**Background**

Campers, cyclists and caretakers want one pocket tool for small jobs away from the workshop: gripping, cutting wire and cord, driving screws, and opening tins and bottles. The product is a folding pocket multi-tool with pliers, a knife blade and a few small tools. It sells in the middle of the market, so cost matters, but not at the price of a loose or weak tool. We make pocket knives and small hand tools, and plan 60,000 a year.

**Goals**

- The pliers come out in one movement of one hand while the other holds the tool, and reopen by themselves after each squeeze.
- The jaw tips open at least 15 mm.
- A hand force of 200 N cuts 1.5 mm copper wire and bends nothing permanently.
- The blade stands at least 65 mm out of the handle, and both slices and cuts cord.
- The open blade is held against 3 N m in the closing direction. One thumb releases it with no more than 20 N.
- Two drivers fit slotted screws, with tips 0.6 and 1.0 mm thick to ISO 2380, and reach at least 15 mm past the handle.
- The tool also opens tins and crown caps.
- Each small tool can be opened alone, by fingernail, with no more than 15 N.

**Constraints**

- Folded size: at most 130 mm long, 35 mm high and 32 mm thick, over everything that stands out.
- Mass: at most 230 g.
- Folded, no cutting edge can touch the hand or the pocket.
- It lives with sweat, rain and pocket dirt, and gets an occasional drop of oil.
- Our press dies can't pierce holes or leave webs narrower than 1.2 times the sheet's thickness.
- Our moulds have no side cores.

---

**What the hand asks of the pliers**

The pliers set the loads, so I start there. A palm on a grip about 92 mm long presses some 10 mm from its end, 82 mm from the pivot. At 200 N that is 16.4 N m. Copper shears at roughly 200 MPa, so a 1.5 mm wire (1.77 mm²) needs about 350 N. A cutter 15 to 22.3 mm from the pivot gives 16,400 / 22.3 = 735 N at its worse end. Tips 55.4 mm out see about 300 N.

**One handle and a lever**

The familiar layout has two hollow handles that fold back around the jaws. Within 35 mm of height each handle gets about 17 mm, less than the 19 mm deep blade I want, and each handle needs its own half turn before the pliers work. I choose a single knife-like handle with a separate grip lever over its spine.

The lever can't be one piece with its jaw. In the open pliers they stand about 147° apart, so with the jaw folded into the handle the lever would stick out past the nose. It therefore turns separately on the same pivot, and a dog on its hub pushes the moving jaw. To stow, the lever swings forward over the nose, carries the jaws 178° into the belly and, after 298° in all, lies under them. Its end stays about 5 mm out of the belly for a fingertip. Lifting it and swinging it back brings the jaws out too: one movement.

**Fitting everything into 32 mm of thickness**

Pliers, blade and three tail tools in separate layers would come to about 39 mm. So the tail tools share the pliers' layer, from the other end. Jaws of 6.2 mm and a lever hub of 3.4 mm make 9.6 mm; three 2.4 mm tools with two 1.2 mm separators make almost the same. The gap is 9.69 mm. The pivots are 85.6 mm apart, and the folded tools pass above the jaw tips.

From the far side the stack is: head 2, scale 4, liner 1.2, pliers 9.69, lock liner 1.2, blade gap 3.25, near liner 1, scale 4, head 2. That is 28.3 mm.

**Keeping the pliers free under a tight screw**

The front screw sets the blade's drag, and it must not pinch the jaws. A sintered bush, 9.69 mm long, carries the clamping force between the two liners, and jaws and lever turn on it with 0.13 mm of side play in all.

The jaws cross in a half lap. The fixed jaw has a 4 mm peg, 8.4 mm from the pivot, which stops against the far liner with 16,400 / 8.4 = 1,950 N. On about 1.1 mm of hard 301 that is some 440 MPa of bearing pressure. A coil spring between peg and moving jaw reopens the pliers. Its rate is about 2.5 N/mm, so 2.7 mm of preload at 7.6 mm radius gives about 50 N mm. A ball in a leaf of the far liner holds the head out or stowed.

Jaws and lever are investment-cast in 420 stainless, then hardened and ground where they bear. Laps, teeth and a cranked grip would cost much milling at 60,000 a year. Casting asks for radii at the roots and no undercuts.

**A blade lock from a plate that is already there**

A back lock needs a rocker, a pin and a spring along the spine. A leaf slit in the lock liner adds no piece. It is 1.2 mm thick, 43 mm long and 3.8 mm wide at its narrowest, so it has at least 4 N/mm at the tip, and nearer 5 since most of it is wider. Set 3.5° out, it needs about 13 N to press flat, and rather more at the finger groove. This liner is hardened 420, since its end bears on the tang. A ball in the same leaf keeps the blade shut.

The blade is blanked from 420 strip, 2.4 mm thick, and ground after hardening. It swings 176° between two ends of a track that meet one stop pin. Scallops near the heel cut cord; the rest is plain edge.

**Three tools, three springs**

One broad back spring would be simpler, but opening one tool would lift it off the other two. Each tool gets its own spring, 2.4 mm thick, milled to gauge from hard 301. It rests on a flat of the tang with 0.45 mm of bend, and the tang's round lifts it another 0.5 mm. The separators can't turn, so one tool doesn't drag the next. The middle tool shuts 4 to 5° higher, which bares its nail nick. The tools are a narrow driver, a wide driver with a cap lifter, and a can opener.

**Handle and small parts**

The scales are die-cast A380, cored 1.4 mm deep and painted; steel ones would weigh nearly three times as much. They need draft and a single parting. The liners are stamped. The blade runs between phosphor-bronze washers. A ribbed PA6-GF30 pad is glued in beside the front pivot, as this nylon bears oil and threadlocker. Barrels, screws, rivets and pins are cold-headed. I buy the 1.5 mm balls and the M6 washers (ISO 7089) that serve as collars. The ball seats are gauged at 1.45 to 1.485 mm, because only their grip holds the balls.

**Assembly round a riveted core**

1. Press in the peg and the balls.
2. Build the pliers and the tail stack on the far liner over two slave pins, with the back springs slack.
3. Lay on the lock liner and spin the three rivets at both ends.
4. Stand both barrels head down, with a collar and the far scale, and press the core on. The barrels' tapered ends draw the sprung tools into line.
5. Add stop pin, spacer, washers and blade, then near liner, near scale, pad and collar.
6. Try the lock with the screws dry, and take the blade out to grind its lock face, which comes with 0.25 mm to spare, until the leaf covers nearly half the tang and at least 1 mm. Then drive the screws with threadlocker, set the blade's drag and check the lock again.

**Against the brief**

No tool is released until its lock face is fitted and its lock checked, as in step 6.

- Folded size: met, at 114 x 30 x 28.3 mm.
- Mass: met on an estimate of 205 g, to be weighed. I had aimed at 190 g.
- Pliers out in one movement: met by the layout. Self-opening: to be tested; the spring gives about 50 N mm against friction and the lever's weight.
- Tip opening: met, at 17 mm for 18° of travel.
- Copper wire: met by calculation, 735 N or more against about 350 N.
- No permanent bend at 200 N: to be tested. I estimate up to 1,090 MPa at one corner under the lever's paddle, against a yield of about 1,200. That is too little in hand for a casting, so the corner must be made stouter, or its stress worked out more closely, before release.
- Blade: met, 73 mm out of the handle. Slicing and cord cutting are to be tested.
- Lock against 3 N m: to be tested; I estimate that it bears 5.
- Lock release: by estimate 13 N at the leaf's tip and nearly 20 N at the middle of the finger groove, to be tested. That leaves nothing of the 20 N for friction on the lock face or a thumb further back, so the leaf's 3.5° set must come down first.
- Drivers: tip thicknesses met at 0.6 and 1.0 mm, and reach met at 19 mm or more. The narrow tip is 4.5 mm wide, though, where ISO 2380 gives 3 or 3.5 mm for 0.6 mm, so it must be narrowed. The wide tip is 4.3 mm wide, where the standard gives 4.5 or 5.5 mm for 1.0 mm, so it must be widened a little.
- Tins and caps: to be tested.
- Opening by nail: an estimated 7 to 11 N, to be tested.
- Covered edges: met. The blade's edge lies 2.9 mm or more inside a 3.25 mm gap, and the can opener's under its own back. The wide driver's back does stand a little over 1 mm above the spine, and the can opener's tip corner about 0.2 mm; neither is a cutting edge, but I would watch both for snagging.
- Corrosion and pocket dirt: to be tested. Hardened 420 needs its drop of oil.
- Press dies: met. The liners' slits are 1.5 mm wide in 1.2 mm strip, where 1.44 is the least allowed. Ball seats, rivet holes, spring eyes, the blade's ball hole and the tail tools' bores are drilled. So is the blade's bore, which leaves 2.7 mm beside the notch for the lock leaf, where 2.88 is the least for 2.4 mm strip. The blade's slots, too near its spine to pierce, and the back springs, too narrow to blank, are milled.
- Moulds without side cores: met. Every recess in the scales and the pad opens along the pull.
- Cost: not costed.

The weakest point is the lock's overlap. Each 0.01 mm on the lock face moves the leaf about 0.1 mm across the 2.4 mm tang, so one size of face can't suit every tool. With 0.05 mm more metal than the model shows, and every part centred, the leaf would cover only 0.5 mm, and the play of pivot and stop pin shifts it again. A lock that slips shuts the blade on the fingers, so each blade's lock face is left with 0.25 mm to spare, then ground to suit its own leaf until nearly half the tang is covered, and every lock is checked, which adds a fitting step to each tool. The model shows the face as fitted, with about 1 mm covered. I keep the remaining travel for wear; first samples must confirm it. The tail tools don't lock: only a spring and friction hold them against folding, at about 8 N on the tip. Whether that holds in a tight screw or a tin is open; if not, the springs must be stiffened, within the 15 N allowed for the nail. The plier spring also works close to its limit, and only 0.57 mm of metal is left beside the lock leaf's ball. The spring's fatigue life has to be worked out, and the ball's seat checked for cracks, before any tool is sold.

design.py (build123d, millimetres) builds the pieces and their assembly, and ends with product, the parts list, where each made piece names the folder of its shop programs. Its other words: bodies: what moves as one, the first standing still; joins: how the copies of a body hold; joints: a tree, each at 0 in the pose drawn; after: joints that move first; holds_by: the pair that keeps a setting, or hand, or load; stops: copies that meet at the end of a range; followers: pushed along until they touch; springs: their two ends; order: each copy with the way it comes from, and how far; show: about six seconds of the product at work; stands: false if it is held, hung or bolted down; bends: pressed aside as the other moves; limbs: a latch, tab or flap that bends as part of its piece; yearly: how many are made in a year; spec: the ratings, loads, sizes and flows of such a product; tolerances: datums, sizes and fits that matter, by piece.

FILE: design.py
"""Folding multitool: fold-away lever pliers, a liner-lock blade and three slip-joint tools. It lies on its far side."""
from math import atan, cos, degrees, radians, sin, tan

from build123d import *


# Layers. The front pivot is the z axis. Corners of outlines are (x, y) or (x, y, radius).
HEAD_H, SCALE_T, LINER_T, LEAF_T = 2, 4, 1, 1.2  # LEAF_T: the two liners that have spring leaves
JAW_T, ARM_T, TOOL_T, BLADE_T, WASHER_T, SEPARATOR_T = 6.2, 3.4, 2.4, 2.4, 0.4, 1.2
SIDE, PLAY, LOOSE = 0.03, 0.05, 0.1  # between ground faces, in ground and reamed fits, and in headed and punched ones
INNER = JAW_T + ARM_T + 3 * SIDE  # the room for pliers and tail tools
TOOL_PITCH = TOOL_T + SEPARATOR_T + SIDE
BLADE_GAP = BLADE_T + 2 * WASHER_T + PLAY
Z_FAR = HEAD_H + SCALE_T
Z_INNER = Z_FAR + LEAF_T
Z_LAP = Z_INNER + SIDE + JAW_T / 2
Z_ARM = Z_LAP + JAW_T / 2 + SIDE
Z_LOCK = Z_INNER + INNER
Z_GAP = Z_LOCK + LEAF_T
Z_BLADE = Z_GAP + WASHER_T + BLADE_T / 2
Z_NEAR = Z_GAP + BLADE_GAP
Z_SCALE = Z_NEAR + LINER_T
Z_TOP = Z_SCALE + SCALE_T

# Pivots and pins
FRONT, TAIL = (0, 0), (85.5, 3)
BORE, CLEAR_D, THREAD, PITCH = 6, 6.2, 4, 0.7
HEAD_D, HEAD_TOP_D, HEAD_RIM = 8, 5.4, 0.8
LOBE_OUT, LOBE_IN, LOBE_DEPTH = 3.35, 2.4, 1.4  # ISO 10664 size 15
LEAD_IN = 0.7  # on the barrel, to draw the sprung tools in line
SCREW_L, TAP_DEPTH, DRILL_DEPTH = 8, 9, 12
THREAD_END = 0.8  # under the screw's head; the barrel stops short of it
BARREL_L = Z_TOP - HEAD_H - THREAD_END - 0.5
COLLAR_D, COLLAR_BORE, COLLAR_T = 12, 6.4, 1.6  # ISO 7089 M6
WASHER_D, SPACER_D, BUSH_D = 10, 10, 9
RIVET_D, RIVET_TAIL_D, RIVET_SINK, RIVET_PLAY = 3.5, 2.7, 0.6, 0.04
BALL_D, BALL_SEAT_D, DETENT_D, DETENT_LEAD = 1.5, 1.45, 2, 0.35  # a ball stands WASHER_T out of its leaf, on the rim of a hole
BALL_SEAT_BAND = [0, 0.035]  # each seat is pin-gauged on the finished liner, since only its grip holds the ball
SLIT_W = 1.5
STOP_D, STOP_END_D, STOP_R, STOP_ANGLE, TRACK_GAP = 3, 2, 10.2, 45, 0.3

# Handle
NOSE = [(3, -14.6, 1.2), (-2.6, -13.3, 1.5), (-5.9, -5, 10), (-12, 0.2, 4), (-12.9, 4.7, 3), (-6.7, 12.3, 2.5)]
BACK = [(28, 13.7, 600), (58.3, 12.3, 2), (60.6, 9.1, 3), (71.6, 8.7, 2), (73.4, 11, 2), (88, 8.6, 8), (101.4, -4, 2), (100.6, -6.4, 1.5),
        (52.9, -12.2, 2), (51, -7.4, 2), (35.9, -7.4, 2), (34.8, -11.8, 5), (29.5, -16.6, 1.2)]
NEAR_OUTLINE = [(5.9, -7.2, 2), *NOSE, *BACK, (24.9, -7.2, 3)]
FAR_OUTLINE = [(5.3, -8.7, 2), *NOSE, *BACK, (25.6, -8.7, 3)]  # its finger groove is shallower, and guards the lock leaf
LOCK_OUTLINE = [(3.6, -9.5), *NOSE, *BACK, (26, -9.5, 1)]
DRAFT, STEP, STEP_SLOPE = 2, 0.9, 30
BAND, BAND_SLOPE = [(-3, -9), (-10.4, 1.9, 3), (-3.9, 10, 3), (40, 9.7, 400), (97, 5.9)], 33
PANEL = [(23.9, 7.6, 4.5), (46, 7.1, 200), (77.3, 4.6, 3), (84, -3.9, 3), (106, -3.3), (106, -20), (33.2, -20)]
BELLY_FACET, BELLY_SLOPE = [(104, -3.9), (48, -7.5)], 17
GUARD_FACET, GUARD_SLOPE = [(38, -7.4), (26, -7.4)], 8
BAY = [(8.2, 6.8, 1.5), (20.9, 6.4, 1.5), (26.6, -10), (4.8, -10)]
CORE_DEPTH, CORE_NEAR_X, CORE_FAR_X, CORE_END, CORE_Y = 1.4, 26, 5.5, 79, -5.6
NEAR_WINDOW = [(11.5, -4.2, 2), (78, -4.5, 2), (78, 6, 2), (58, 6, 2), (55, 9.7, 2), (11.5, 9.9, 2)]
TAIL_WINDOW = [(64.5, -0.5, 2), (79, -2, 2), (79, 6, 2), (64.5, 6, 2)]
FAR_WINDOW = [(37, -3.8, 2), (55, -3.8, 2), (55, 5, 2), (37, 5, 2)]
PAD_AT, PAD = (15, -0.6), [(-7.7, -5.1, 2), (7.7, -5.1, 2), (4.5, 5.1, 2), (-4.5, 5.1, 2)]
PAD_T, PAD_POCKET, RIB_PITCH, RIB_H = 1.2, 1.4, 1, 0.25
WELL_D, WELL_DEPTH = 3, 0.6  # in the pocket's floor, for the gate vestige on the pad's back

# Pliers. A jaw is drawn pointing to -x, with its bite on the x axis.
# Jaws and lever turn on one bush. Swung over the nose, the lever tucks the jaws into the belly and shuts under them
BITE, OPENING, HEAD_SWING, LEVER_SWING = 4, 18, 178, 298
STOWED = BITE + HEAD_SWING - 180
LEVER_FOLD = LEVER_SWING - HEAD_SWING + OPENING  # on the moving jaw
JAW_L, JAW_TIP_H, JAW_TIP_T, JAW_CROWN = 55.4, 3.6, 3.6, (-28, 8.8)
FINE_PITCH, FINE_DEPTH, FINE_COUNT, TOE_IN = 1, 0.35, 21, 0.4  # the toe-in, in degrees, lets the tips meet first
HOLLOW_PITCH, HOLLOW = 1.1, [1.2, 0.7, 2, 1.4, 2.4, 1.6, 2.3, 1.2, 1.6]
CUTTER_FROM, CUTTER_TO, CUTTER_RELIEF, CUTTER_OVERLAP, CUTTER_LAND, CUTTER_ANGLE = 15, 22.3, 1.8, 0.35, 0.1, 60
LAP, HUB_R, CHEEK_R, CHEEK_AT = 0.02, 10.4, 12.6, (-0.6, 0)
FIXED_CHEEK = (72, 200)
ROOT_R = 1  # where a jaw's bite runs into its cheek
PEG_D, PEG_R, PEG_ANGLE, PEG_GAP, PEG_TIGHT = 4, 8.4, 95, 0.2, 0.02  # the peg stops the head on the far liner, and seats the plier spring
COIL_D, COIL_WIRE, COIL_TURNS, COIL_FREE = 2.8, 0.45, 11, 12.1
COIL_L, COIL_R, COIL_ANGLE = 9.4, 7.6, 124
HEAD_BALL_R, HEAD_LEAF_ROOT, HEAD_LEAF_W, HEAD_LEAF_SET = 8.3, 33, 4, 1.1
REST_X = 44  # where the stowed jaws lie on a rivet

# Lever, in the pose of its open jaw
# Arm and paddle are stouter where they meet, to bear a full grip
ARM = [(-9.3, 4.6), (-1.8, 23.7, 2), (29, 40.2, 8), (32.3, 45.3), (28, 32.5), (11.3, 23, 3), (11.3, 11, 10), (10, 2.8)]
PADDLE = [(25.4, 32.3), (37.9, 58.9, 26), (52.7, 75.7), (53.9, 74.6), (40, 57.6, 24), (28.5, 30.9)]
CAST_GAP, PADDLE_END_R, PADDLE_EDGE_R = 0.2, 3, 0.7
COVE_AT, COVE_ANGLE, COVE_R, COVE_L, COVE_DEPTH = (27, 35.4), 65, 1.6, 7, 0.6
HEEL_FROM, HEEL_TO, HEEL_FOOT = 41.5, 43.8, [(28.9, 39.6, 8), (32.4, 45.2), (27.3, 33.3)]  # the heel braces the paddle, and lies on the stowed jaws
DOG, DOG_R = (248, 284), 7.1  # the dog drives the moving jaw
DOG_ROOT_R, DOG_CORNER_R, WAY_CHAMFER = 0.8, 0.5, 0.6  # the chamfer on the moving jaw clears the dog's root
LEVER_BALL_AT, LEVER_LEAF_ROOT = (25.6, -0.2), 44  # the ball clicks in behind the stowed arm

# Blade, drawn pointing to +x with its edge toward +y
BLADE_POSE, BLADE_SHUT, BLADE_OPEN = -60, -4, -180
POINT, EDGE_Y, HEEL_X, BELLY_X, TANG_R = (86, 0.7), 8.1, 9.5, 56, 10.4
SPINE = [(4.2, -8), (5.4, -12.4, 1.5), (41, -10.7)]
DROP = (64, -7.1)
GRIND_LINE, GRIND_ANGLE, EDGE_ANGLE, HONED = [(87, -5.3), (55, -2, 250), (HEEL_X, -2)], 4, 22, 0.002
SLOTS = [[(9.5, -10.1, 1.1), (26.7, -9.8, 1.1), (24.8, -6.7, 1.1), (11.6, -6.9, 1.1)], [(36.8, -9, 1.1), (52.3, -7.5, 1.1), (50, -4.4, 1.1), (38.5, -5.7, 1.1)]]
SERRATION_X, SERRATION_PITCH, SERRATION_ANGLE = 15.3, 7.4, 45
SCALLOPS = [(SERRATION_X + k * SERRATION_PITCH, 1.8, 1.3) for k in range(4)]  # x, radius, depth
SCALLOPS += [(SERRATION_X + (k + 0.5) * SERRATION_PITCH + side, 0.9, 0.9) for k in range(3) for side in (-1, 1)]
HORN_R, HORN = 11.5, (231, 239, 252)  # the tang's open stop: its radius, and the angles of its corners and foot
LOCK_X, LOCK_Y, LOCK_SLOPE = 4.6, -3, 8
LOCK_FACE = [(0.1 - LOCK_X, 10), (0.1 - LOCK_X, -LOCK_Y + 0.3)]  # as fitted: each blade comes with 0.25 to spare here, and is ground to suit its own leaf
LEAF_ROOT, LEAF_Y, LEAF_SET, BLADE_BALL_AT = 48, -3.6, 3.5, (6.3, -4.6)

# Tail tools, drawn pointing to +x with the spine toward -y
TOOL_OPEN = 5
TOOL_POSES = {"Narrow driver": TOOL_OPEN, "Wide driver": 127, "Can opener": 63}  # from far to near
TOOL_SHUT = {"Narrow driver": 175, "Wide driver": 170, "Can opener": 174}  # the middle one shows its nick over its neighbour
TOOL_SPINE, CAM_R, CAM_FLAT, SHOULDER_X, KICK_X = -6.2, 5.2, 4.7, 3.5, 9  # tangs
OPENER = [(34.6, TOOL_SPINE), (34.6, -4.5), (33, -4.3), (30.2, -0.2, 10), (24.9, 1.9), (24.8, -2.5, 0.8), (13, -2.8, 3), (13.1, 3.4, 2.4), (18, 2.3, 0.3), (17.2, 4.4, 3), (13.2, 7, 6)]
NARROW = [(35.8, TOOL_SPINE, 0.8), (35.8, -1.7, 1.2), (10, -1, 4), (6.6, 1.8, 2), (10.3, 6, 0.4)]
WIDE = [(26.7, TOOL_SPINE, 10), (34.7, -4.1), (34.7, 0.2, 0.5), (28.4, 2.8, 2), (20.6, -2, 5), (14.8, -1, 3), (14.6, 5, 2), (18.4, 5.4, 0.4), (16.8, 7.6, 2)]
TIPS = {"Can opener": (28.5, 0.5), "Narrow driver": (29, 0.6), "Wide driver": (28.5, 1)}  # where the grind starts, and the tip's thickness to ISO 2380
CAN_EDGE, CAN_ANGLE, CAN_LAND = [(34.2, -2.9), (31.4, -0.6, 10), (23.5, 2.45)], 35, 0.05  # the edge lies beyond the outline where the tip's grind thins the blade
NICK_L, NICK_DEPTH, NICK_Y, NICK_SLOPE = 13, 0.8, -5.2, 30
NICK_X = {"Can opener": 18.6, "Narrow driver": 21.6, "Wide driver": 20.5}
NICK_SIDES = {"Can opener": [1], "Narrow driver": [1, -1], "Wide driver": [-1]}
NICK_R = (NICK_L**2 / 4 + NICK_DEPTH**2) / (2 * NICK_DEPTH)

# Back springs and separators
ANCHOR, FULCRUM, EYE_R, SEPARATOR_R, SEPARATOR_W = (-26.3, 0), (-22.1, -5.1), 3.3, 4.8, 5
SPRING_KNEE, SPRING_TIP_H, SPRING_NECK_L, SPRING_NECK_ANGLE, PRELOAD = (-16.2, -CAM_FLAT, 5), 1.4, 4.6, 45, 0.45

UP = (Align.CENTER, Align.CENTER, Align.MIN)


def polar(r, angle):
    return r * cos(radians(angle)), r * sin(radians(angle))


def turned(point, angle):
    return tuple(Vector(*point).rotate(Axis.Z, angle))[:2]


def step(point, length, angle):
    return tuple(Vector(point) + Vector(polar(length, angle)))[:2]


def tail_point(point):
    return tuple(Vector(TAIL) + Vector(turned(point, TOOL_OPEN)))[:2]


def path(corners, close=False):
    """Straight lines through corners, each rounded by its own radius."""
    radii = [c[2] if len(c) > 2 else 0 for c in (corners if close else corners[1:-1])]
    with BuildLine() as line:
        FilletPolyline([c[:2] for c in corners], radius=radii, close=close) if radii else Line(*corners)
    return line.wire()


def shape(corners):
    face = Face(path(corners, close=True))
    return face if face.normal_at().Z > 0 else -face


def sector(r, start, end):
    with BuildSketch() as wedge:
        with BuildLine():
            arc = CenterArc(FRONT, r, start, end - start)
            Polyline(arc @ 1, FRONT, arc @ 0)
        make_face()
    return wedge.sketch


def track(r, start, end, d, gap):
    """An arched slot whose ends stop a pin of diameter d at two angles."""
    short = degrees(gap / r)
    with BuildSketch() as slot:
        with BuildLine(mode=Mode.PRIVATE) as line:
            CenterArc(FRONT, r, start + short, end - start - 2 * short)
        SlotArc(line.edge(), d + 2 * gap)
    return slot.sketch


def drafted(face, start, end, angle=DRAFT):
    """A prism that narrows from height start to height end."""
    rim = face.outer_wire()
    return Solid.make_loft([Pos(0, 0, start) * rim, Pos(0, 0, end) * rim.offset_2d(-abs(end - start) * tan(radians(angle)), Kind.INTERSECTION)], ruled=True)


def bevel(edge, z, angle, left, right=1):
    """What lies over a face that rises from z to the left of edge; under it, if the angle is negative."""
    start, way, slope = edge @ 0, edge % 0, tan(radians(angle))
    across, side = Vector(-way.Y, way.X), 1 if angle > 0 else -1
    low, high = sorted((-right * abs(slope), left * abs(slope)))
    section = [(-right, low), (left, high), (left, high + 3), (-right, high + 3)]
    profile = Face(Wire.make_polygon([start + across * d + Vector(0, 0, z + side * h) for d, h in section]))
    return Solid.sweep(profile, edge, is_frenet=False)


def ribs(z, count):
    """V grooves along y in a face at height z."""
    with BuildPart() as grooves:
        with BuildSketch(Plane.XZ):
            with Locations((0, z)), GridLocations(RIB_PITCH, 0, count, 1):
                Polygon((0, -RIB_H), (1.6 * RIB_H, 0.05), (-1.6 * RIB_H, 0.05))
        extrude(amount=8, both=True)
    return grooves.part


def core_pocket(start):
    """Cores out the back of a scale."""
    pocket = drafted(shape([(start, CORE_Y, 1.2), (CORE_END, CORE_Y, 1.2), (CORE_END, 6, 1.2), (start, 8.5, 1.2)]), 0, CORE_DEPTH, 6)
    return pocket.fillet(0.5, pocket.edges().group_by(Axis.Z)[-1])


def scale_body(outline, core_x):
    floor = SCALE_T - STEP
    with BuildPart() as body:
        add(drafted(shape(outline), 0, SCALE_T))
        add(bevel(path(BAND[::-1]), SCALE_T, BAND_SLOPE, 0.3, 5), mode=Mode.SUBTRACT)
        for recess in (PANEL, BAY):
            add(drafted(shape(recess), SCALE_T, floor, STEP_SLOPE), mode=Mode.SUBTRACT)
        panel = drafted(Face(path(PANEL, close=True).offset_2d(-STEP * tan(radians(STEP_SLOPE)))), floor, 0)
        for facet, slope in ((BELLY_FACET, BELLY_SLOPE), (GUARD_FACET, GUARD_SLOPE)):
            add(bevel(path(facet[::-1]), floor, slope, 0.3, 10) & panel, mode=Mode.SUBTRACT)
        add(core_pocket(core_x), mode=Mode.SUBTRACT)
        add(drafted(Face(Wire.make_circle(COLLAR_D / 2 + 0.4)), SCALE_T, SCALE_T - COLLAR_T, 10), mode=Mode.SUBTRACT)
        with Locations(FRONT, TAIL):
            Cone(CLEAR_D / 2, CLEAR_D / 2 + SCALE_T * tan(radians(DRAFT)), SCALE_T, align=UP, mode=Mode.SUBTRACT)
    return body.part


def make_near_scale():
    floor = SCALE_T - STEP
    with BuildPart() as scale_:
        add(scale_body(NEAR_OUTLINE, CORE_NEAR_X))
        with Locations(PAD_AT):
            add(drafted(Face(path(PAD, close=True).offset_2d(0.3)), floor, floor - PAD_POCKET, 6), mode=Mode.SUBTRACT)
            add(drafted(Face(Wire.make_circle(WELL_D / 2)), floor - PAD_POCKET, floor - PAD_POCKET - WELL_DEPTH, 15), mode=Mode.SUBTRACT)
    return scale_.part


def make_far_scale():
    """The near scale's mirror, without a pad."""
    with BuildPart() as scale_:
        add(scale_body(FAR_OUTLINE, CORE_FAR_X))
        mirror(about=Plane.XZ, mode=Mode.REPLACE)
    return scale_.part


def make_pad():
    with BuildPart() as pad:
        add(drafted(shape(PAD), 0, PAD_T))
        add(ribs(PAD_T, 13), mode=Mode.SUBTRACT)
    return pad.part


def liner_sketch(outline, holes, windows, tail=BORE):
    with BuildSketch() as plate:
        add(shape(outline))
        for at, d in [(FRONT, BORE), (TAIL, tail), *holes]:
            with Locations(at):
                Circle(d / 2, mode=Mode.SUBTRACT)
        add([shape(window) for window in windows], mode=Mode.SUBTRACT)
    return plate.sketch


def stowed_back(x, side, beyond=0):
    """A place on the back of the upper (1) or lower (-1) stowed jaw, x from the pivot."""
    slope = atan((JAW_CROWN[1] - JAW_TIP_H) / (JAW_L + JAW_CROWN[0]))
    return turned((x, side * (JAW_TIP_H + (JAW_L - x) * tan(slope) + beyond / cos(slope))), STOWED)


RIVETS = [stowed_back(REST_X, 1, RIVET_D / 2), tail_point(ANCHOR), tail_point(FULCRUM)]
STOP_HOLE = (polar(STOP_R, STOP_ANGLE), STOP_END_D)
PEG_AT, HEAD_BALL_AT = polar(PEG_R, PEG_ANGLE), (HEAD_BALL_R, 0)


def make_near_liner():
    with BuildPart() as liner:
        extrude(liner_sketch(NEAR_OUTLINE, [STOP_HOLE], [NEAR_WINDOW]), LINER_T)
    return liner.part


def head_slit():
    """Frees the leaf whose ball holds the plier head out or stowed."""
    x, y, r = HEAD_BALL_R - HEAD_LEAF_W / 2, HEAD_LEAF_W / 2, SLIT_W / 2 - 0.05
    half = [(x, y, y - 0.1), (HEAD_LEAF_ROOT, y, r), (HEAD_LEAF_ROOT, y + SLIT_W, r), (x - SLIT_W, y + SLIT_W, y + SLIT_W - 0.1)]
    return shape([*half, *((x, -y, r) for x, y, r in half[::-1])])


def far_plate():
    """Its nose is cut back along the peg's way, and the upper end of the cut takes the pliers' load."""
    with BuildSketch() as plate:
        add(liner_sketch(FAR_OUTLINE, [], [FAR_WINDOW, TAIL_WINDOW]))
        add(track(PEG_R, PEG_ANGLE, PEG_ANGLE + HEAD_SWING + 3, PEG_D, PEG_GAP), mode=Mode.SUBTRACT)
        add(sector(20, PEG_ANGLE + 5, 255) - Circle(PEG_R, mode=Mode.PRIVATE), mode=Mode.SUBTRACT)
    return plate.sketch


def make_far_liner():
    """Free, its leaf stands HEAD_LEAF_SET degrees up."""
    with BuildPart() as liner:
        with BuildSketch():
            add(far_plate())
            add(head_slit(), mode=Mode.SUBTRACT)
        extrude(amount=LEAF_T)
        with Locations(HEAD_BALL_AT):
            Hole(BALL_SEAT_D / 2)
        with Locations(Plane.XY.reverse()), Locations(*((x, -y) for x, y in RIVETS)):
            CounterSinkHole(RIVET_TAIL_D / 2, RIVET_TAIL_D / 2 + RIVET_SINK, counter_sink_angle=90)
    return liner.part


def leaf_slits():
    """Frees the lock leaf along its top and round its tip, and above it the leaf that holds the lever shut."""
    x, y, r = LOCK_X - SLIT_W, LEAF_Y + SLIT_W, SLIT_W / 2 - 0.05
    tip, top = LEVER_BALL_AT[0] - 2, 2 * LEVER_BALL_AT[1] - y
    return shape([(LOCK_X, -16), (LOCK_X, -4, 0.6), (7, -2.8, 1), (18, LEAF_Y, 20), (LEAF_ROOT, LEAF_Y, r), (LEAF_ROOT, y, r),
                  (tip, y, 1.5), (tip, top, 1.5), (LEVER_LEAF_ROOT, top, r), (LEVER_LEAF_ROOT, top + SLIT_W, r), (tip - SLIT_W, top + SLIT_W, 3), (tip - SLIT_W, y, 1),
                  (18, y, 20), (6.6, -1.3, 2.5), (x, -3.1, 2.1), (x, -16)])


def lock_plate():
    """Its tail hole is loose, since hardening moves it."""
    return liner_sketch(LOCK_OUTLINE, [STOP_HOLE], [TAIL_WINDOW], tail=BORE + LOOSE)


def make_lock_liner():
    """The lock leaf is drawn flat, as the half-open blade holds it; free, it stands LEAF_SET degrees up."""
    with BuildPart() as liner:
        with BuildSketch():
            add(lock_plate())
            add(leaf_slits(), mode=Mode.SUBTRACT)
        extrude(amount=LEAF_T)
        with Locations(BLADE_BALL_AT, LEVER_BALL_AT):
            Hole(BALL_SEAT_D / 2)
        with Locations(*((*at, LEAF_T) for at in RIVETS)):
            CounterSinkHole(RIVET_TAIL_D / 2, RIVET_TAIL_D / 2 + RIVET_SINK, counter_sink_angle=90)
    return liner.part


def detent(ball, swing, lead):
    """The hole for a ball, in a piece that has turned by swing; lead: the side of the ball on which its middle lies."""
    return turned(ball, lead * degrees(DETENT_LEAD / Vector(ball).length) - swing)


HEAD_DETENTS = [detent(HEAD_BALL_AT, 0, 1), detent(HEAD_BALL_AT, HEAD_SWING, -1)]
BLADE_DETENT = detent(BLADE_BALL_AT, BLADE_SHUT, -1)

def jaw_corners():
    """The back, the tip, the fine teeth and the toothed hollow."""
    fine = [(-JAW_L + 0.4 + k * FINE_PITCH / 2, k % 2 * FINE_DEPTH + k * FINE_PITCH / 2 * tan(radians(TOE_IN))) for k in range(2 * FINE_COUNT + 1)]
    hollow = [(fine[-1][0] + (k + 1) * HOLLOW_PITCH, y) for k, y in enumerate(HOLLOW)]
    return [(*JAW_CROWN, 8), (-JAW_L, JAW_TIP_H, 0.6), (-JAW_L, 0), *fine, *hollow, (-CUTTER_TO - 0.7, 0.3), (-CUTTER_TO, 0.3)]

def jaw(root):
    """One jaw, lapped at z = 0: its cutter lies below the lap, and above it the jaw ends at root, clear of the other one."""
    half = JAW_T / 2
    cutter = [(-CUTTER_TO, -CUTTER_OVERLAP), (-CUTTER_FROM, -CUTTER_OVERLAP), (-12.4, 0.1), (-7, 0.1), (-7, 7.6)]
    with BuildPart() as part:
        extrude(Pos(0, 0, -half) * shape([*jaw_corners(), *cutter]), half - LAP)
        extrude(shape([*jaw_corners(), (-CUTTER_TO, CUTTER_RELIEF, 0.5), *root]), half, both=True)
        with BuildSketch(Plane.XZ):
            Polygon((-JAW_L - 1, JAW_TIP_T / 2), (JAW_CROWN[0], half), (JAW_CROWN[0], JAW_T), (-JAW_L - 1, JAW_T))
            mirror(about=Plane.XZ)
        extrude(amount=12, both=True, mode=Mode.SUBTRACT)
        add(bevel(path(cutter[:2]), -LAP - CUTTER_LAND, -CUTTER_ANGLE, 2.4, 0.1), mode=Mode.SUBTRACT)
    return part.part


def make_fixed_jaw():
    """It stands still while the pliers work."""
    with BuildPart() as part:
        add(jaw([(-CUTTER_FROM - 0.3, CUTTER_RELIEF, 0.5), (-12.4, 5.9), (-13.2, 7.8)]).rotate(Axis.Z, BITE))
        with BuildSketch(Plane.XY.offset(-LAP)):
            Circle(HUB_R)
            add(sector(CHEEK_R, *FIXED_CHEEK))
            fillet(vertices().sort_by_distance(polar(CHEEK_R, FIXED_CHEEK[0]))[0], 1.5)
        extrude(amount=LAP - JAW_T / 2)
        fillet(edges().filter_by(Axis.Z).sort_by_distance((*polar(-CHEEK_R, BITE), 0))[0], ROOT_R)
        for at, d in ((FRONT, BUSH_D), (PEG_AT, PEG_D), *((at, DETENT_D) for at in HEAD_DETENTS)):
            with Locations(at):
                Hole(d / 2)
    return part.part


COIL_START = Rot(0, 0, COIL_ANGLE) * Location((COIL_R, PEG_R * sin(radians(PEG_ANGLE - COIL_ANGLE)) + PEG_D / 2, 0), 90)
COIL_END = COIL_START * Pos(COIL_L, 0)


def dog_way():
    with BuildSketch() as way:
        add(sector(CHEEK_R + 1, DOG[0], DOG[1] + LEVER_FOLD + 4))
        Circle(DOG_R - CAST_GAP, mode=Mode.SUBTRACT)
        fillet(vertices().sort_by_distance(FRONT)[:2], 0.4)
    return way.face()


def make_moving_jaw():
    """Its hub has a way for the lever's dog, and a window for peg and spring whose end stops the open jaws."""
    with BuildPart() as part:
        add(jaw([(-13.4, CUTTER_RELIEF, 0.5), (-12.7, 5.5), (-11.3, 7.8)]).rotate(Axis.X, 180).rotate(Axis.Z, BITE + OPENING))
        with BuildSketch(Plane.XY.offset(LAP)):
            with Locations(CHEEK_AT):
                Circle(CHEEK_R)
            add(dog_way(), mode=Mode.SUBTRACT)
            fillet(vertices().sort_by(Axis.Y)[-1], 2.5)
        extrude(amount=JAW_T / 2 - LAP)
        fillet(edges().filter_by(Axis.Z).sort_by_distance((*polar(-CHEEK_R, BITE + OPENING), 0))[0], ROOT_R)
        add(drafted(dog_way(), JAW_T / 2 - WAY_CHAMFER, JAW_T / 2, -45), mode=Mode.SUBTRACT)
        with BuildSketch():
            add(dog_way())
            add(track(PEG_R, PEG_ANGLE, PEG_ANGLE + OPENING + 3, PEG_D, PEG_GAP))
            with Locations(COIL_END):
                RectangleRounded(COIL_L, COIL_D + 2 * CAST_GAP, 0.3, align=(Align.MAX, Align.CENTER))
        extrude(amount=JAW_T, mode=Mode.SUBTRACT)
        Hole(BUSH_D / 2)
    return part.part


def paddle():
    """A cranked strip that fits between the liners, with round corners and soft edges."""
    with BuildPart() as strip:
        extrude(shape(PADDLE), INNER / 2 - CAST_GAP, both=True)
        fillet(strip.edges().sort_by(SortBy.LENGTH)[:2], PADDLE_END_R)
        fillet([e for f in strip.faces().sort_by(SortBy.AREA)[-4:] for e in f.edges()], PADDLE_EDGE_R)
    return strip.part


def make_lever():
    """Its far side is ground on a pad round the bore, at z = 0."""
    middle = Z_INNER + INNER / 2 - Z_ARM
    heel = [(*turned(stowed_back(x, -1), -LEVER_SWING), 0.8) for x in (HEEL_FROM, HEEL_TO)]
    cove = Location((*COVE_AT, ARM_T + COVE_R - COVE_DEPTH), COVE_ANGLE)
    with BuildPart() as lever:
        with BuildSketch(Plane.XY.offset(CAST_GAP)):
            Circle(HUB_R)
        extrude(amount=ARM_T - CAST_GAP)
        with BuildSketch(Plane.XY.offset(CAST_GAP)):
            add(sector(HUB_R, *DOG))
            Circle(DOG_R, mode=Mode.SUBTRACT)
            fillet(vertices().sort_by_distance(FRONT)[:2], DOG_CORNER_R)
        extrude(amount=-JAW_T / 2)
        fillet([e for e in edges().filter_by_position(Axis.Z, 0, 2 * CAST_GAP) if e.center().length < HUB_R - 1], DOG_ROOT_R)
        extrude(Pos(0, 0, CAST_GAP) * shape(ARM), ARM_T - CAST_GAP)
        with BuildSketch():
            Circle(HUB_R)
            split(bisect_by=Plane.XZ.offset(DOG_R - 1), keep=Keep.BOTTOM)
        extrude(amount=CAST_GAP)
        add(Pos(0, 0, middle) * paddle())
        extrude(Pos(0, 0, CAST_GAP) * shape([*heel, *HEEL_FOOT]), middle - INNER / 2 + PADDLE_EDGE_R)
        with BuildSketch(cove):
            SlotOverall(COVE_L, 2 * COVE_R)
            split(bisect_by=Plane.XZ)
        revolve(axis=cove.x_axis, mode=Mode.SUBTRACT)
        Hole(BUSH_D / 2)
    return lever.part


def make_plier_spring():
    with BuildPart() as coil:
        Cylinder(COIL_D / 2, COIL_L, align=UP)
        Cylinder(COIL_D / 2 - COIL_WIRE, COIL_L, align=UP, mode=Mode.SUBTRACT)
    return coil.part


def cutting_edge(beyond=0):
    """Straight from the heel, then one arc to the point."""
    with BuildLine() as edge:
        Line((HEEL_X, EDGE_Y), (BELLY_X, EDGE_Y))
        belly = TangentArc((BELLY_X, EDGE_Y), POINT, tangent=(1, 0))
        if beyond:
            Line(POINT, belly @ 1 + belly % 1 * beyond)
    return edge.wire()


def blade_outline():
    with BuildSketch() as outline:
        with BuildLine():
            add(path([(0, EDGE_Y), FRONT, *SPINE]))
            ThreePointArc(SPINE[-1], DROP, POINT)
            add(cutting_edge())
            Line((HEEL_X, EDGE_Y), (0, EDGE_Y))
        make_face()
        Circle(TANG_R)
        add(shape([FRONT, (*polar(HORN_R, HORN[0]), 0.4), (*polar(HORN_R, HORN[1]), 2), polar(TANG_R - 0.2, HORN[2])]))
        add(track(STOP_R, STOP_ANGLE - BLADE_SHUT, STOP_ANGLE - BLADE_OPEN, STOP_D, TRACK_GAP), mode=Mode.SUBTRACT)
        add(shape([(-LOCK_X - 0.3, 11), (-LOCK_X - 0.3, -LOCK_Y - 0.6, 0.8), (-11, -LOCK_Y - 1.4), (-11, 11)]), mode=Mode.SUBTRACT)  # room for the leaf
    return outline.sketch


def make_blade():
    half = BLADE_T / 2
    with BuildPart() as blade:
        with BuildSketch():
            add(blade_outline())
            add([shape(slot) for slot in SLOTS], mode=Mode.SUBTRACT)
            Circle(BORE / 2, mode=Mode.SUBTRACT)
            with Locations(BLADE_DETENT):
                Circle(DETENT_D / 2, mode=Mode.SUBTRACT)
        extrude(amount=half, both=True)
        edge = Wire([e.reversed() for e in cutting_edge(4).edges()][::-1])
        for side in (1, -1):
            add(bevel(path(GRIND_LINE), side * half, side * GRIND_ANGLE, 0.5, 12), mode=Mode.SUBTRACT)
            add(bevel(edge, side * HONED, side * EDGE_ANGLE, 4), mode=Mode.SUBTRACT)
        add(bevel(path(LOCK_FACE), -half, LOCK_SLOPE - 90, 0.1, 0.5), mode=Mode.SUBTRACT)
        slope = tan(radians(SERRATION_ANGLE))
        for x, r, depth in SCALLOPS:
            with Locations((x, EDGE_Y + r - depth, -0.5)):
                Cone(r - 0.5 / slope, r + half / slope, half + 0.5, align=UP, mode=Mode.SUBTRACT)
    return blade.part


def tool_outline(name, corners):
    """A tool on its tang: a cam with flats for open and shut, and a shoulder for the spring's end."""
    swing = TOOL_SHUT[name] - TOOL_OPEN
    with BuildSketch() as outline:
        Circle(CAM_R)
        with Locations(*(Rot(0, 0, -angle) * Pos(0, -CAM_FLAT) for angle in (0, swing))):
            Rectangle(2 * CAM_R, 2, align=(Align.CENTER, Align.MAX), mode=Mode.SUBTRACT)
        shut_flat = [turned((x, -CAM_FLAT), -swing) for x in (-KICK_X, 0)]
        add(shape([(0, -CAM_FLAT), (SHOULDER_X, -CAM_FLAT), (SHOULDER_X, TOOL_SPINE), *corners, *shut_flat]))
    return outline.sketch


def tip_angle(name, corners, sides):
    start, thickness = TIPS[name]
    return degrees(atan((TOOL_T - thickness) / len(sides) / (max(c[0] for c in corners) - start)))


def tail_tool(name, corners, tip_sides):
    """A nick's wall toward the spine is square, to hold the nail."""
    half, start = TOOL_T / 2, TIPS[name][0]
    with BuildPart() as tool:
        extrude(tool_outline(name, corners), half, both=True)
        Cylinder(BORE / 2, TOOL_T, mode=Mode.SUBTRACT)
        for side in tip_sides:
            add(bevel(path([(start, -8), (start, 4)]), side * half, side * tip_angle(name, corners, tip_sides), 0.5, 8), mode=Mode.SUBTRACT)
        with Locations(*(Location((NICK_X[name], NICK_Y, side * (half + NICK_R - NICK_DEPTH)), (-90, 0, 0)) for side in NICK_SIDES[name])):
            Cone(NICK_R, NICK_R - 2 * NICK_DEPTH, 2 * NICK_DEPTH / tan(radians(NICK_SLOPE)), align=UP, mode=Mode.SUBTRACT)
    return tool.part


def make_can_opener():
    with BuildPart() as tool:
        add(tail_tool("Can opener", OPENER, [1]))
        add(bevel(path(CAN_EDGE), TOOL_T / 2 - CAN_LAND, -CAN_ANGLE, 3.5, CAN_LAND), mode=Mode.SUBTRACT)  # the cutting bevel
    return tool.part


def make_narrow_driver():
    return tail_tool("Narrow driver", NARROW, [1, -1])


def make_wide_driver():
    return tail_tool("Wide driver", WIDE, [1, -1])


SPRING_EYE = step(ANCHOR, (LOOSE + RIVET_PLAY) / 2, SPRING_NECK_ANGLE)  # it bears on its rivet as drawn
SPRING_FACE = [step(ANCHOR, EYE_R, SPRING_NECK_ANGLE), SPRING_KNEE, (SHOULDER_X, PRELOAD * (1 - SHOULDER_X / SPRING_KNEE[0]) - CAM_FLAT)]


def spring_outline():
    """A tapered leaf that hangs on one rivet and bends over the next. Drawn free, it stands PRELOAD into the tang's flat."""
    seat = step(FULCRUM, (RIVET_D - RIVET_PLAY) / 2, SPRING_NECK_ANGLE)
    with BuildSketch() as outline:
        add(shape([*SPRING_FACE, (*step(SPRING_FACE[-1], SPRING_TIP_H, -90), 0.4),
                   (*step(seat, SPRING_NECK_L, SPRING_NECK_ANGLE - 90), 5), step(seat, SPRING_NECK_L, SPRING_NECK_ANGLE + 90), ANCHOR]))
        with Locations(ANCHOR):
            Circle(EYE_R)
        fillet(vertices().sort_by_distance(step(ANCHOR, EYE_R, -25))[0], 0.8)
    return outline.sketch


def make_back_spring():
    with BuildPart() as spring:
        extrude(spring_outline(), TOOL_T / 2, both=True)
        with Locations(SPRING_EYE):
            Hole((RIVET_D + LOOSE) / 2)
    return spring.part


def make_separator():
    """It keeps tools and springs in line, and cannot turn."""
    with BuildPart() as plate:
        with BuildSketch():
            SlotArc(Edge.make_line(ANCHOR, FRONT), SEPARATOR_W)
            Circle(SEPARATOR_R)
            add(shape([(-10, 0), (-3, TOOL_SPINE, 2), (SHOULDER_X, TOOL_SPINE, 2), (SEPARATOR_R, 0)]))
            Circle(CLEAR_D / 2, mode=Mode.SUBTRACT)
            with Locations(ANCHOR):
                Circle(EYE_R)
                Circle(RIVET_D / 2 + LOOSE, mode=Mode.SUBTRACT)
        extrude(amount=SEPARATOR_T / 2, both=True)
    return plate.part


def ring(outer, bore, thickness):
    with BuildPart() as part:
        with BuildSketch():
            Circle(outer / 2)
            Circle(bore / 2, mode=Mode.SUBTRACT)
        extrude(amount=thickness)
    return part.part


def make_collar():
    return ring(COLLAR_D, COLLAR_BORE, COLLAR_T)


def make_blade_washer():
    return ring(WASHER_D, CLEAR_D, WASHER_T)


def make_spacer():
    return ring(SPACER_D, CLEAR_D, BLADE_GAP)


def make_jaw_bush():
    """It takes the front screw's pull between two liners, so that jaws and lever stay free."""
    return ring(BUSH_D - PLAY, BORE, INNER)


def make_ball():
    with BuildPart() as ball:
        Sphere(BALL_D / 2)
    return ball.part


def revolved(profile):
    with BuildPart() as part:
        with BuildSketch(Plane.XZ):
            Polygon(*profile)
        revolve(axis=Axis.Z)
    return part.part


def six_lobes():
    return [c for k in range(6) for c in ((*polar(LOBE_OUT / 2 + 0.38, 60 * k + 30), 0.3), (*polar(LOBE_IN / 2 - 0.1, 60 * k + 60), 0.5))]


def headed_profile(d, length, tip):
    return [(0, HEAD_H), (HEAD_TOP_D / 2, HEAD_H), (HEAD_D / 2, HEAD_RIM), (HEAD_D / 2, 0), (d / 2, 0), (d / 2, tip - length), (d / 2 - tip, -length), (0, -length)]


def six_lobe_fastener(d, length, tip):
    with BuildPart() as part:
        add(revolved(headed_profile(d, length, tip)))
        with BuildSketch(Plane.XY.offset(HEAD_H)):
            add(shape(six_lobes()))
        extrude(amount=-LOBE_DEPTH, mode=Mode.SUBTRACT)
    return part.part


def make_screw():
    return six_lobe_fastener(THREAD, SCREW_L, 0.4)


def make_barrel():
    with BuildPart() as barrel:
        add(six_lobe_fastener(BORE - PLAY, BARREL_L, LEAD_IN))
        with Locations(Plane.XY.offset(-BARREL_L)):
            Cylinder(THREAD / 2, TAP_DEPTH, align=UP, mode=Mode.SUBTRACT)
            Cylinder((THREAD - PITCH) / 2, DRILL_DEPTH, align=UP, mode=Mode.SUBTRACT)
    return barrel.part


def rivet_profile(tail):
    """Two shoulders space the liners, and both tails are spun flush, so that they fill their holes."""
    end = [((RIVET_D - RIVET_PLAY) / 2, 0), *tail]
    return [*((x, -z) for x, z in end[::-1]), *((x, INNER + z) for x, z in end)]


def make_rivet():
    r = RIVET_TAIL_D / 2
    return revolved(rivet_profile([(r, 0), (r, LEAF_T - RIVET_SINK), (r + RIVET_SINK, LEAF_T), (0, LEAF_T)]))


def pin_profile(d, low, high, tip=0.2):
    r = d / 2
    return [(0, low), (r - tip, low), (r, low + tip), (r, high - tip), (r - tip, high), (0, high)]


def stop_pin_profile():
    """Its body is shorter than the blade's gap, so that the screw bears on the washers."""
    ends, body = pin_profile(STOP_END_D - LOOSE, LOOSE - LEAF_T, BLADE_GAP + LINER_T - LOOSE, 0.25), BLADE_GAP - 0.15
    r = ends[2][0]
    return [*ends[:3], (r, 0), (STOP_D / 2, 0), (STOP_D / 2, body), (r, body), *ends[3:]]


PEG_L = LEAF_T + JAW_T - 2 * LOOSE


def make_peg():
    return revolved(pin_profile(PEG_D + PEG_TIGHT, 0, PEG_L, 0.1))


def make_stop_pin():
    return revolved(stop_pin_profile())


Z_MIDDLE = Z_INNER + INNER / 2
Z_TOOLS = {name: Z_MIDDLE + (k - 1) * TOOL_PITCH for k, name in enumerate(TOOL_POSES)}
Z_COIL = Z_LAP + JAW_T / 4
BALL_SUNK = BALL_D / 2 - WASHER_T
BALLS = [(*HEAD_BALL_AT, Z_INNER - BALL_SUNK), (*LEVER_BALL_AT, Z_LOCK + BALL_SUNK), (*BLADE_BALL_AT, Z_GAP - BALL_SUNK)]
FLIP = Rot(180, 0, 0)


def tail_place(z, angle=TOOL_OPEN):
    return Location((*TAIL, z), angle)


def tool_place(name):
    return tail_place(Z_TOOLS[name], TOOL_POSES[name])

if __name__ == "__main__":
    barrel, screw, collar, washer, rivet = make_barrel(), make_screw(), make_collar(), make_blade_washer(), make_rivet()
    separator, back_spring, ball = make_separator(), make_back_spring(), make_ball()
    assembly = Compound(children=[
        Pos(0, 0, Z_FAR) * FLIP * make_far_scale(),  # Far scale-1
        Pos(0, 0, Z_FAR) * make_far_liner(),  # Far liner-1
        Pos(0, 0, Z_LOCK) * make_lock_liner(),  # Lock liner-1
        Pos(0, 0, Z_NEAR) * make_near_liner(),  # Near liner-1
        Pos(0, 0, Z_SCALE) * make_near_scale(),  # Near scale-1
        Pos(*PAD_AT, Z_TOP - STEP - PAD_POCKET) * make_pad(),  # Pad-1
        Pos(0, 0, Z_INNER) * make_jaw_bush(),  # Jaw bush-1
        Pos(0, 0, Z_LAP) * make_fixed_jaw(),  # Fixed jaw-1
        Pos(*PEG_AT, Z_FAR + LOOSE) * make_peg(),  # Peg-1
        Pos(0, 0, Z_LAP) * make_moving_jaw(),  # Moving jaw-1
        Pos(0, 0, Z_COIL) * COIL_START * Rot(0, 90, 0) * make_plier_spring(),  # Plier spring-1
        Pos(0, 0, Z_ARM) * make_lever(),  # Lever-1
        Location((0, 0, Z_BLADE), BLADE_POSE) * make_blade(),  # Blade-1
        Pos(*STOP_HOLE[0], Z_GAP) * make_stop_pin(),  # Stop pin-1
        Pos(*TAIL, Z_GAP) * make_spacer(),  # Spacer-1
        tool_place("Narrow driver") * make_narrow_driver(),  # Narrow driver-1
        tool_place("Wide driver") * make_wide_driver(),  # Wide driver-1
        tool_place("Can opener") * make_can_opener(),  # Can opener-1
        *[tail_place(z) * back_spring for z in Z_TOOLS.values()],  # Back spring
        *[tail_place(Z_MIDDLE + side * TOOL_PITCH / 2) * separator for side in (-1, 1)],  # Separator
        *[Pos(*at) * ball for at in BALLS],  # Ball
        *[Pos(*at, Z_INNER) * rivet for at in RIVETS],  # Rivet
        *[Pos(0, 0, z) * washer for z in (Z_GAP, Z_NEAR - WASHER_T)],  # Blade washer
        *[Pos(0, 0, z) * collar for z in (HEAD_H, Z_TOP - COLLAR_T)],  # Collar
        *[Pos(*at, HEAD_H) * FLIP * barrel for at in (FRONT, TAIL)],  # Barrel
        *[Pos(*at, Z_TOP) * screw for at in (FRONT, TAIL)],  # Screw
    ])

Y, Z, BELOW = [0, 1, 0], [0, 0, 1], [0, 0, -1]
HARD = "stainless steel 420"
HARD_STRIP = "stainless spring steel 301"


def made(name, material, finish="stainless steel", **more):
    return {name: {"folder": name.lower().replace(" ", "_"), "material": material, "finish": finish, **more}}


def put(*copies, way=Z):
    return {"put": list(copies), "from": way, "travel": 30}


def leaf(name, liner, z, tip, root, low, high, swing, ball):
    """A liner's leaf from x = tip to root, between y = low and high."""
    return {"name": name, "of": liner, "box": [[tip - 0.1, low - 0.1, -1], [root - 1, high + 0.1, LEAF_T + 1]],
            "at": [root - 1, high - 2, z + LEAF_T / 2], "axis": Y, "range": swing, "with": [ball]}


TOOL_JOINTS = [(name.lower(), f"{name}-1", f"Back spring-{k}", TOOL_OPEN - pose, TOOL_SHUT[name] - pose) for k, (name, pose) in enumerate(TOOL_POSES.items(), 1)]

product = {
    "name": "Folding multitool with lever pliers",
    "yearly": 60000,
    "stands": False,
    "spec": {"size": [None, None, 28], "grams": 190, "loads": [{"joint": "lever", "newtons": 200}, {"joint": "pliers", "newtons": 200}]},
    "tolerances": {liner: {"features": [{"at": [*at, LEAF_T / 2], "d": BALL_SEAT_D, "size": BALL_SEAT_BAND} for at in seats]}
                   for liner, seats in (("Far liner", [HEAD_BALL_AT]), ("Lock liner", [BLADE_BALL_AT, LEVER_BALL_AT]))},
    "pieces": {
        **made("Near scale", "aluminium A380", "black paint"), **made("Far scale", "aluminium A380", "black paint"),
        **made("Pad", "PA6-GF30", "#3a3836 plastic"),  # nylon bears the oil and threadlocker of the pivot beside it
        **made("Near liner", HARD_STRIP), **made("Far liner", HARD_STRIP), **made("Lock liner", HARD),
        **made("Fixed jaw", HARD), **made("Moving jaw", HARD), **made("Lever", HARD), **made("Peg", HARD),
        **made("Plier spring", "stainless steel 304"), **made("Jaw bush", "sintered stainless steel"),
        **made("Blade", HARD), **made("Stop pin", HARD), **made("Blade washer", "phosphor bronze", "bronze"),
        **made("Can opener", HARD), **made("Narrow driver", HARD), **made("Wide driver", HARD), **made("Back spring", HARD_STRIP, flexible=True),
        **made("Separator", "stainless steel 304"), **made("Spacer", "sintered stainless steel"),
        **made("Rivet", "stainless steel 304", set=True),
        **made("Barrel", "stainless steel 304", threads=[{"male": False, "d": THREAD, "pitch": PITCH, "from": [0, 0, -BARREL_L], "to": [0, 0, TAP_DEPTH - BARREL_L]}]),
        **made("Screw", "stainless steel 304", threads=[{"male": True, "d": THREAD, "pitch": PITCH, "from": [0, 0, -SCREW_L], "to": [0, 0, -THREAD_END]}]),
        "Collar": {"bought": "ISO7089 M6", "finish": "chrome", "material": "stainless steel 304"},
        "Ball": {"bought": "BALL 1.5", "finish": "stainless steel", "material": "stainless steel 420"},
    },
    "bodies": {"handle": ["Far liner-1"], "head": ["Fixed jaw-1", "Peg-1"], "jaw": ["Moving jaw-1"], "lever": ["Lever-1"], "blade": ["Blade-1"],
               **{joint: [tool] for joint, tool, *_ in TOOL_JOINTS}},
    "joins": [["Pad-1", "Near scale-1", "glue"],  # two-part epoxy
              *[[f"Screw-{k}", f"Barrel-{k}", "glue"] for k in (1, 2)],
              ["Peg-1", "Fixed jaw-1", "press"], ["Ball-1", "Far liner-1", "press"], *[[f"Ball-{k}", "Lock liner-1", "press"] for k in (2, 3)],
              *[[f"Rivet-{k}", liner, "stake"] for k in (1, 2, 3) for liner in ("Far liner-1", "Lock liner-1")]],
    "joints": [
        {"name": "head", "type": "hinge", "on": "handle", "moves": "head", "at": [0, 0, Z_LAP], "axis": Z, "range": [0, HEAD_SWING],
         "after": {"pliers": -OPENING}, "holds_by": ["Ball-1", "Fixed jaw-1"]},
        {"name": "pliers", "type": "hinge", "on": "head", "moves": "jaw", "at": [0, 0, Z_LAP], "axis": Z, "range": [-OPENING, 0]},
        {"name": "lever", "type": "hinge", "on": "jaw", "moves": "lever", "at": [0, 0, Z_ARM], "axis": Z, "range": [0, LEVER_FOLD],
         "after": {"pliers": -OPENING, "head": HEAD_SWING}, "holds_by": ["Ball-2", "Lever-1"]},
        # The front screw is tightened until the blade drags, which takes up the play drawn beside it
        # The open blade is locked, and folds only when the thumb presses the leaf back
        {"name": "blade", "type": "hinge", "on": "handle", "moves": "blade", "at": [0, 0, Z_BLADE], "axis": Z,
         "range": [BLADE_OPEN - BLADE_POSE, BLADE_SHUT - BLADE_POSE], "holds_by": ["lock leaf", "Blade-1"]},
        *[{"name": joint, "type": "hinge", "on": "handle", "moves": joint, "at": [*TAIL, Z_MIDDLE], "axis": Z, "range": [low, high], "holds_by": [spring, tool]}
          for joint, tool, spring, low, high in TOOL_JOINTS],
    ],
    "stops": [
        {"joint": "head", "at": 0, "between": ["Peg-1", "Far liner-1"]},
        {"joint": "head", "at": HEAD_SWING, "between": ["Moving jaw-1", "Rivet-1"]},
        {"joint": "pliers", "at": -OPENING, "between": ["Moving jaw-1", "Fixed jaw-1"]},
        {"joint": "pliers", "at": 0, "between": ["Moving jaw-1", "Peg-1"]},
        {"joint": "lever", "at": 0, "between": ["Lever-1", "Moving jaw-1"]},
        {"joint": "lever", "at": LEVER_FOLD, "between": ["Lever-1", "Fixed jaw-1"]},
        *[{"joint": "blade", "at": end - BLADE_POSE, "between": ["Blade-1", "Stop pin-1"]} for end in (BLADE_OPEN, BLADE_SHUT)],
        *[{"joint": joint, "at": at, "between": [tool, spring]} for joint, tool, spring, *ends in TOOL_JOINTS for at in ends],
    ],
    "limbs": [
        leaf("head leaf", "Far liner-1", Z_FAR, HEAD_BALL_R - HEAD_LEAF_W / 2, HEAD_LEAF_ROOT, -HEAD_LEAF_W / 2, HEAD_LEAF_W / 2, [-1, 0], "Ball-1"),
        leaf("lever leaf", "Lock liner-1", Z_LOCK, LEVER_BALL_AT[0] - 2, LEVER_LEAF_ROOT, LEAF_Y + SLIT_W, 2 * LEVER_BALL_AT[1] - LEAF_Y - SLIT_W, [0, 1.3], "Ball-2"),
        leaf("lock leaf", "Lock liner-1", Z_LOCK, LOCK_X, LEAF_ROOT, -18, -2.8, [0, LEAF_SET], "Ball-3"),
    ],
    "followers": [
        {"joint": "head leaf", "between": ["Ball-1", "Fixed jaw-1"], "toward": 1},
        {"joint": "lever leaf", "between": ["Ball-2", "Lever-1"], "toward": -1},
        {"joint": "lock leaf", "between": ["lock leaf", "Blade-1"], "toward": 1},  # it rides on its ball until that leaves the tang
    ],
    "bends": [[spring, tool] for joint, tool, spring, *_ in TOOL_JOINTS],
    "springs": [{"copy": "Plier spring-1", "from": ["head", [*tuple(COIL_START.position)[:2], Z_COIL]], "to": ["jaw", [*tuple(COIL_END.position)[:2], Z_COIL]]}],
    "order": [
        {"group": "fixed jaw", "steps": [put("Fixed jaw-1"), put("Peg-1")]},
        {"group": "lock liner", "steps": [put("Lock liner-1"), put("Ball-2", way=BELOW), put("Ball-3")]},
        # The core is riveted on two slave pins, with the back springs slack; the barrels' lead-in then tensions them
        {"group": "core", "steps": [
            put("Far liner-1"), put("Ball-1"), put("Rivet-1", "Rivet-2", "Rivet-3"),
            put("Jaw bush-1"), put("@fixed jaw"), put("Moving jaw-1"), put("Plier spring-1"), put("Lever-1"),
            put("Back spring-1"), put("Narrow driver-1"), put("Separator-1"), put("Back spring-2"), put("Wide driver-1"), put("Separator-2"),
            put("Back spring-3"), put("Can opener-1"), put("@lock liner")]},
        put("Barrel-1", "Barrel-2"), put("Collar-1"), put("Far scale-1"), put("@core"),
        put("Stop pin-1", "Spacer-1", "Blade washer-1"), put("Blade-1"), put("Blade washer-2"), put("Near liner-1"),
        put("Near scale-1"), put("Pad-1", "Collar-2"), put("Screw-1", "Screw-2"),
    ],
    "show": [
        {"move": {"blade": BLADE_SHUT - BLADE_POSE, **{joint: high for joint, *_, high in TOOL_JOINTS}}, "seconds": 1},
        {"move": {"pliers": -OPENING}, "seconds": 0.5}, {"move": {"pliers": 0}, "seconds": 0.4}, {"move": {"pliers": -OPENING}, "seconds": 0.4},
        {"move": {"lever": LEVER_FOLD}, "seconds": 0.9}, {"move": {"head": HEAD_SWING}, "seconds": 1.2},
        {"move": {"blade": BLADE_OPEN - BLADE_POSE}, "seconds": 1.2},
        {"move": {"can opener": TOOL_OPEN - TOOL_POSES["Can opener"]}, "seconds": 0.9},
    ],
}
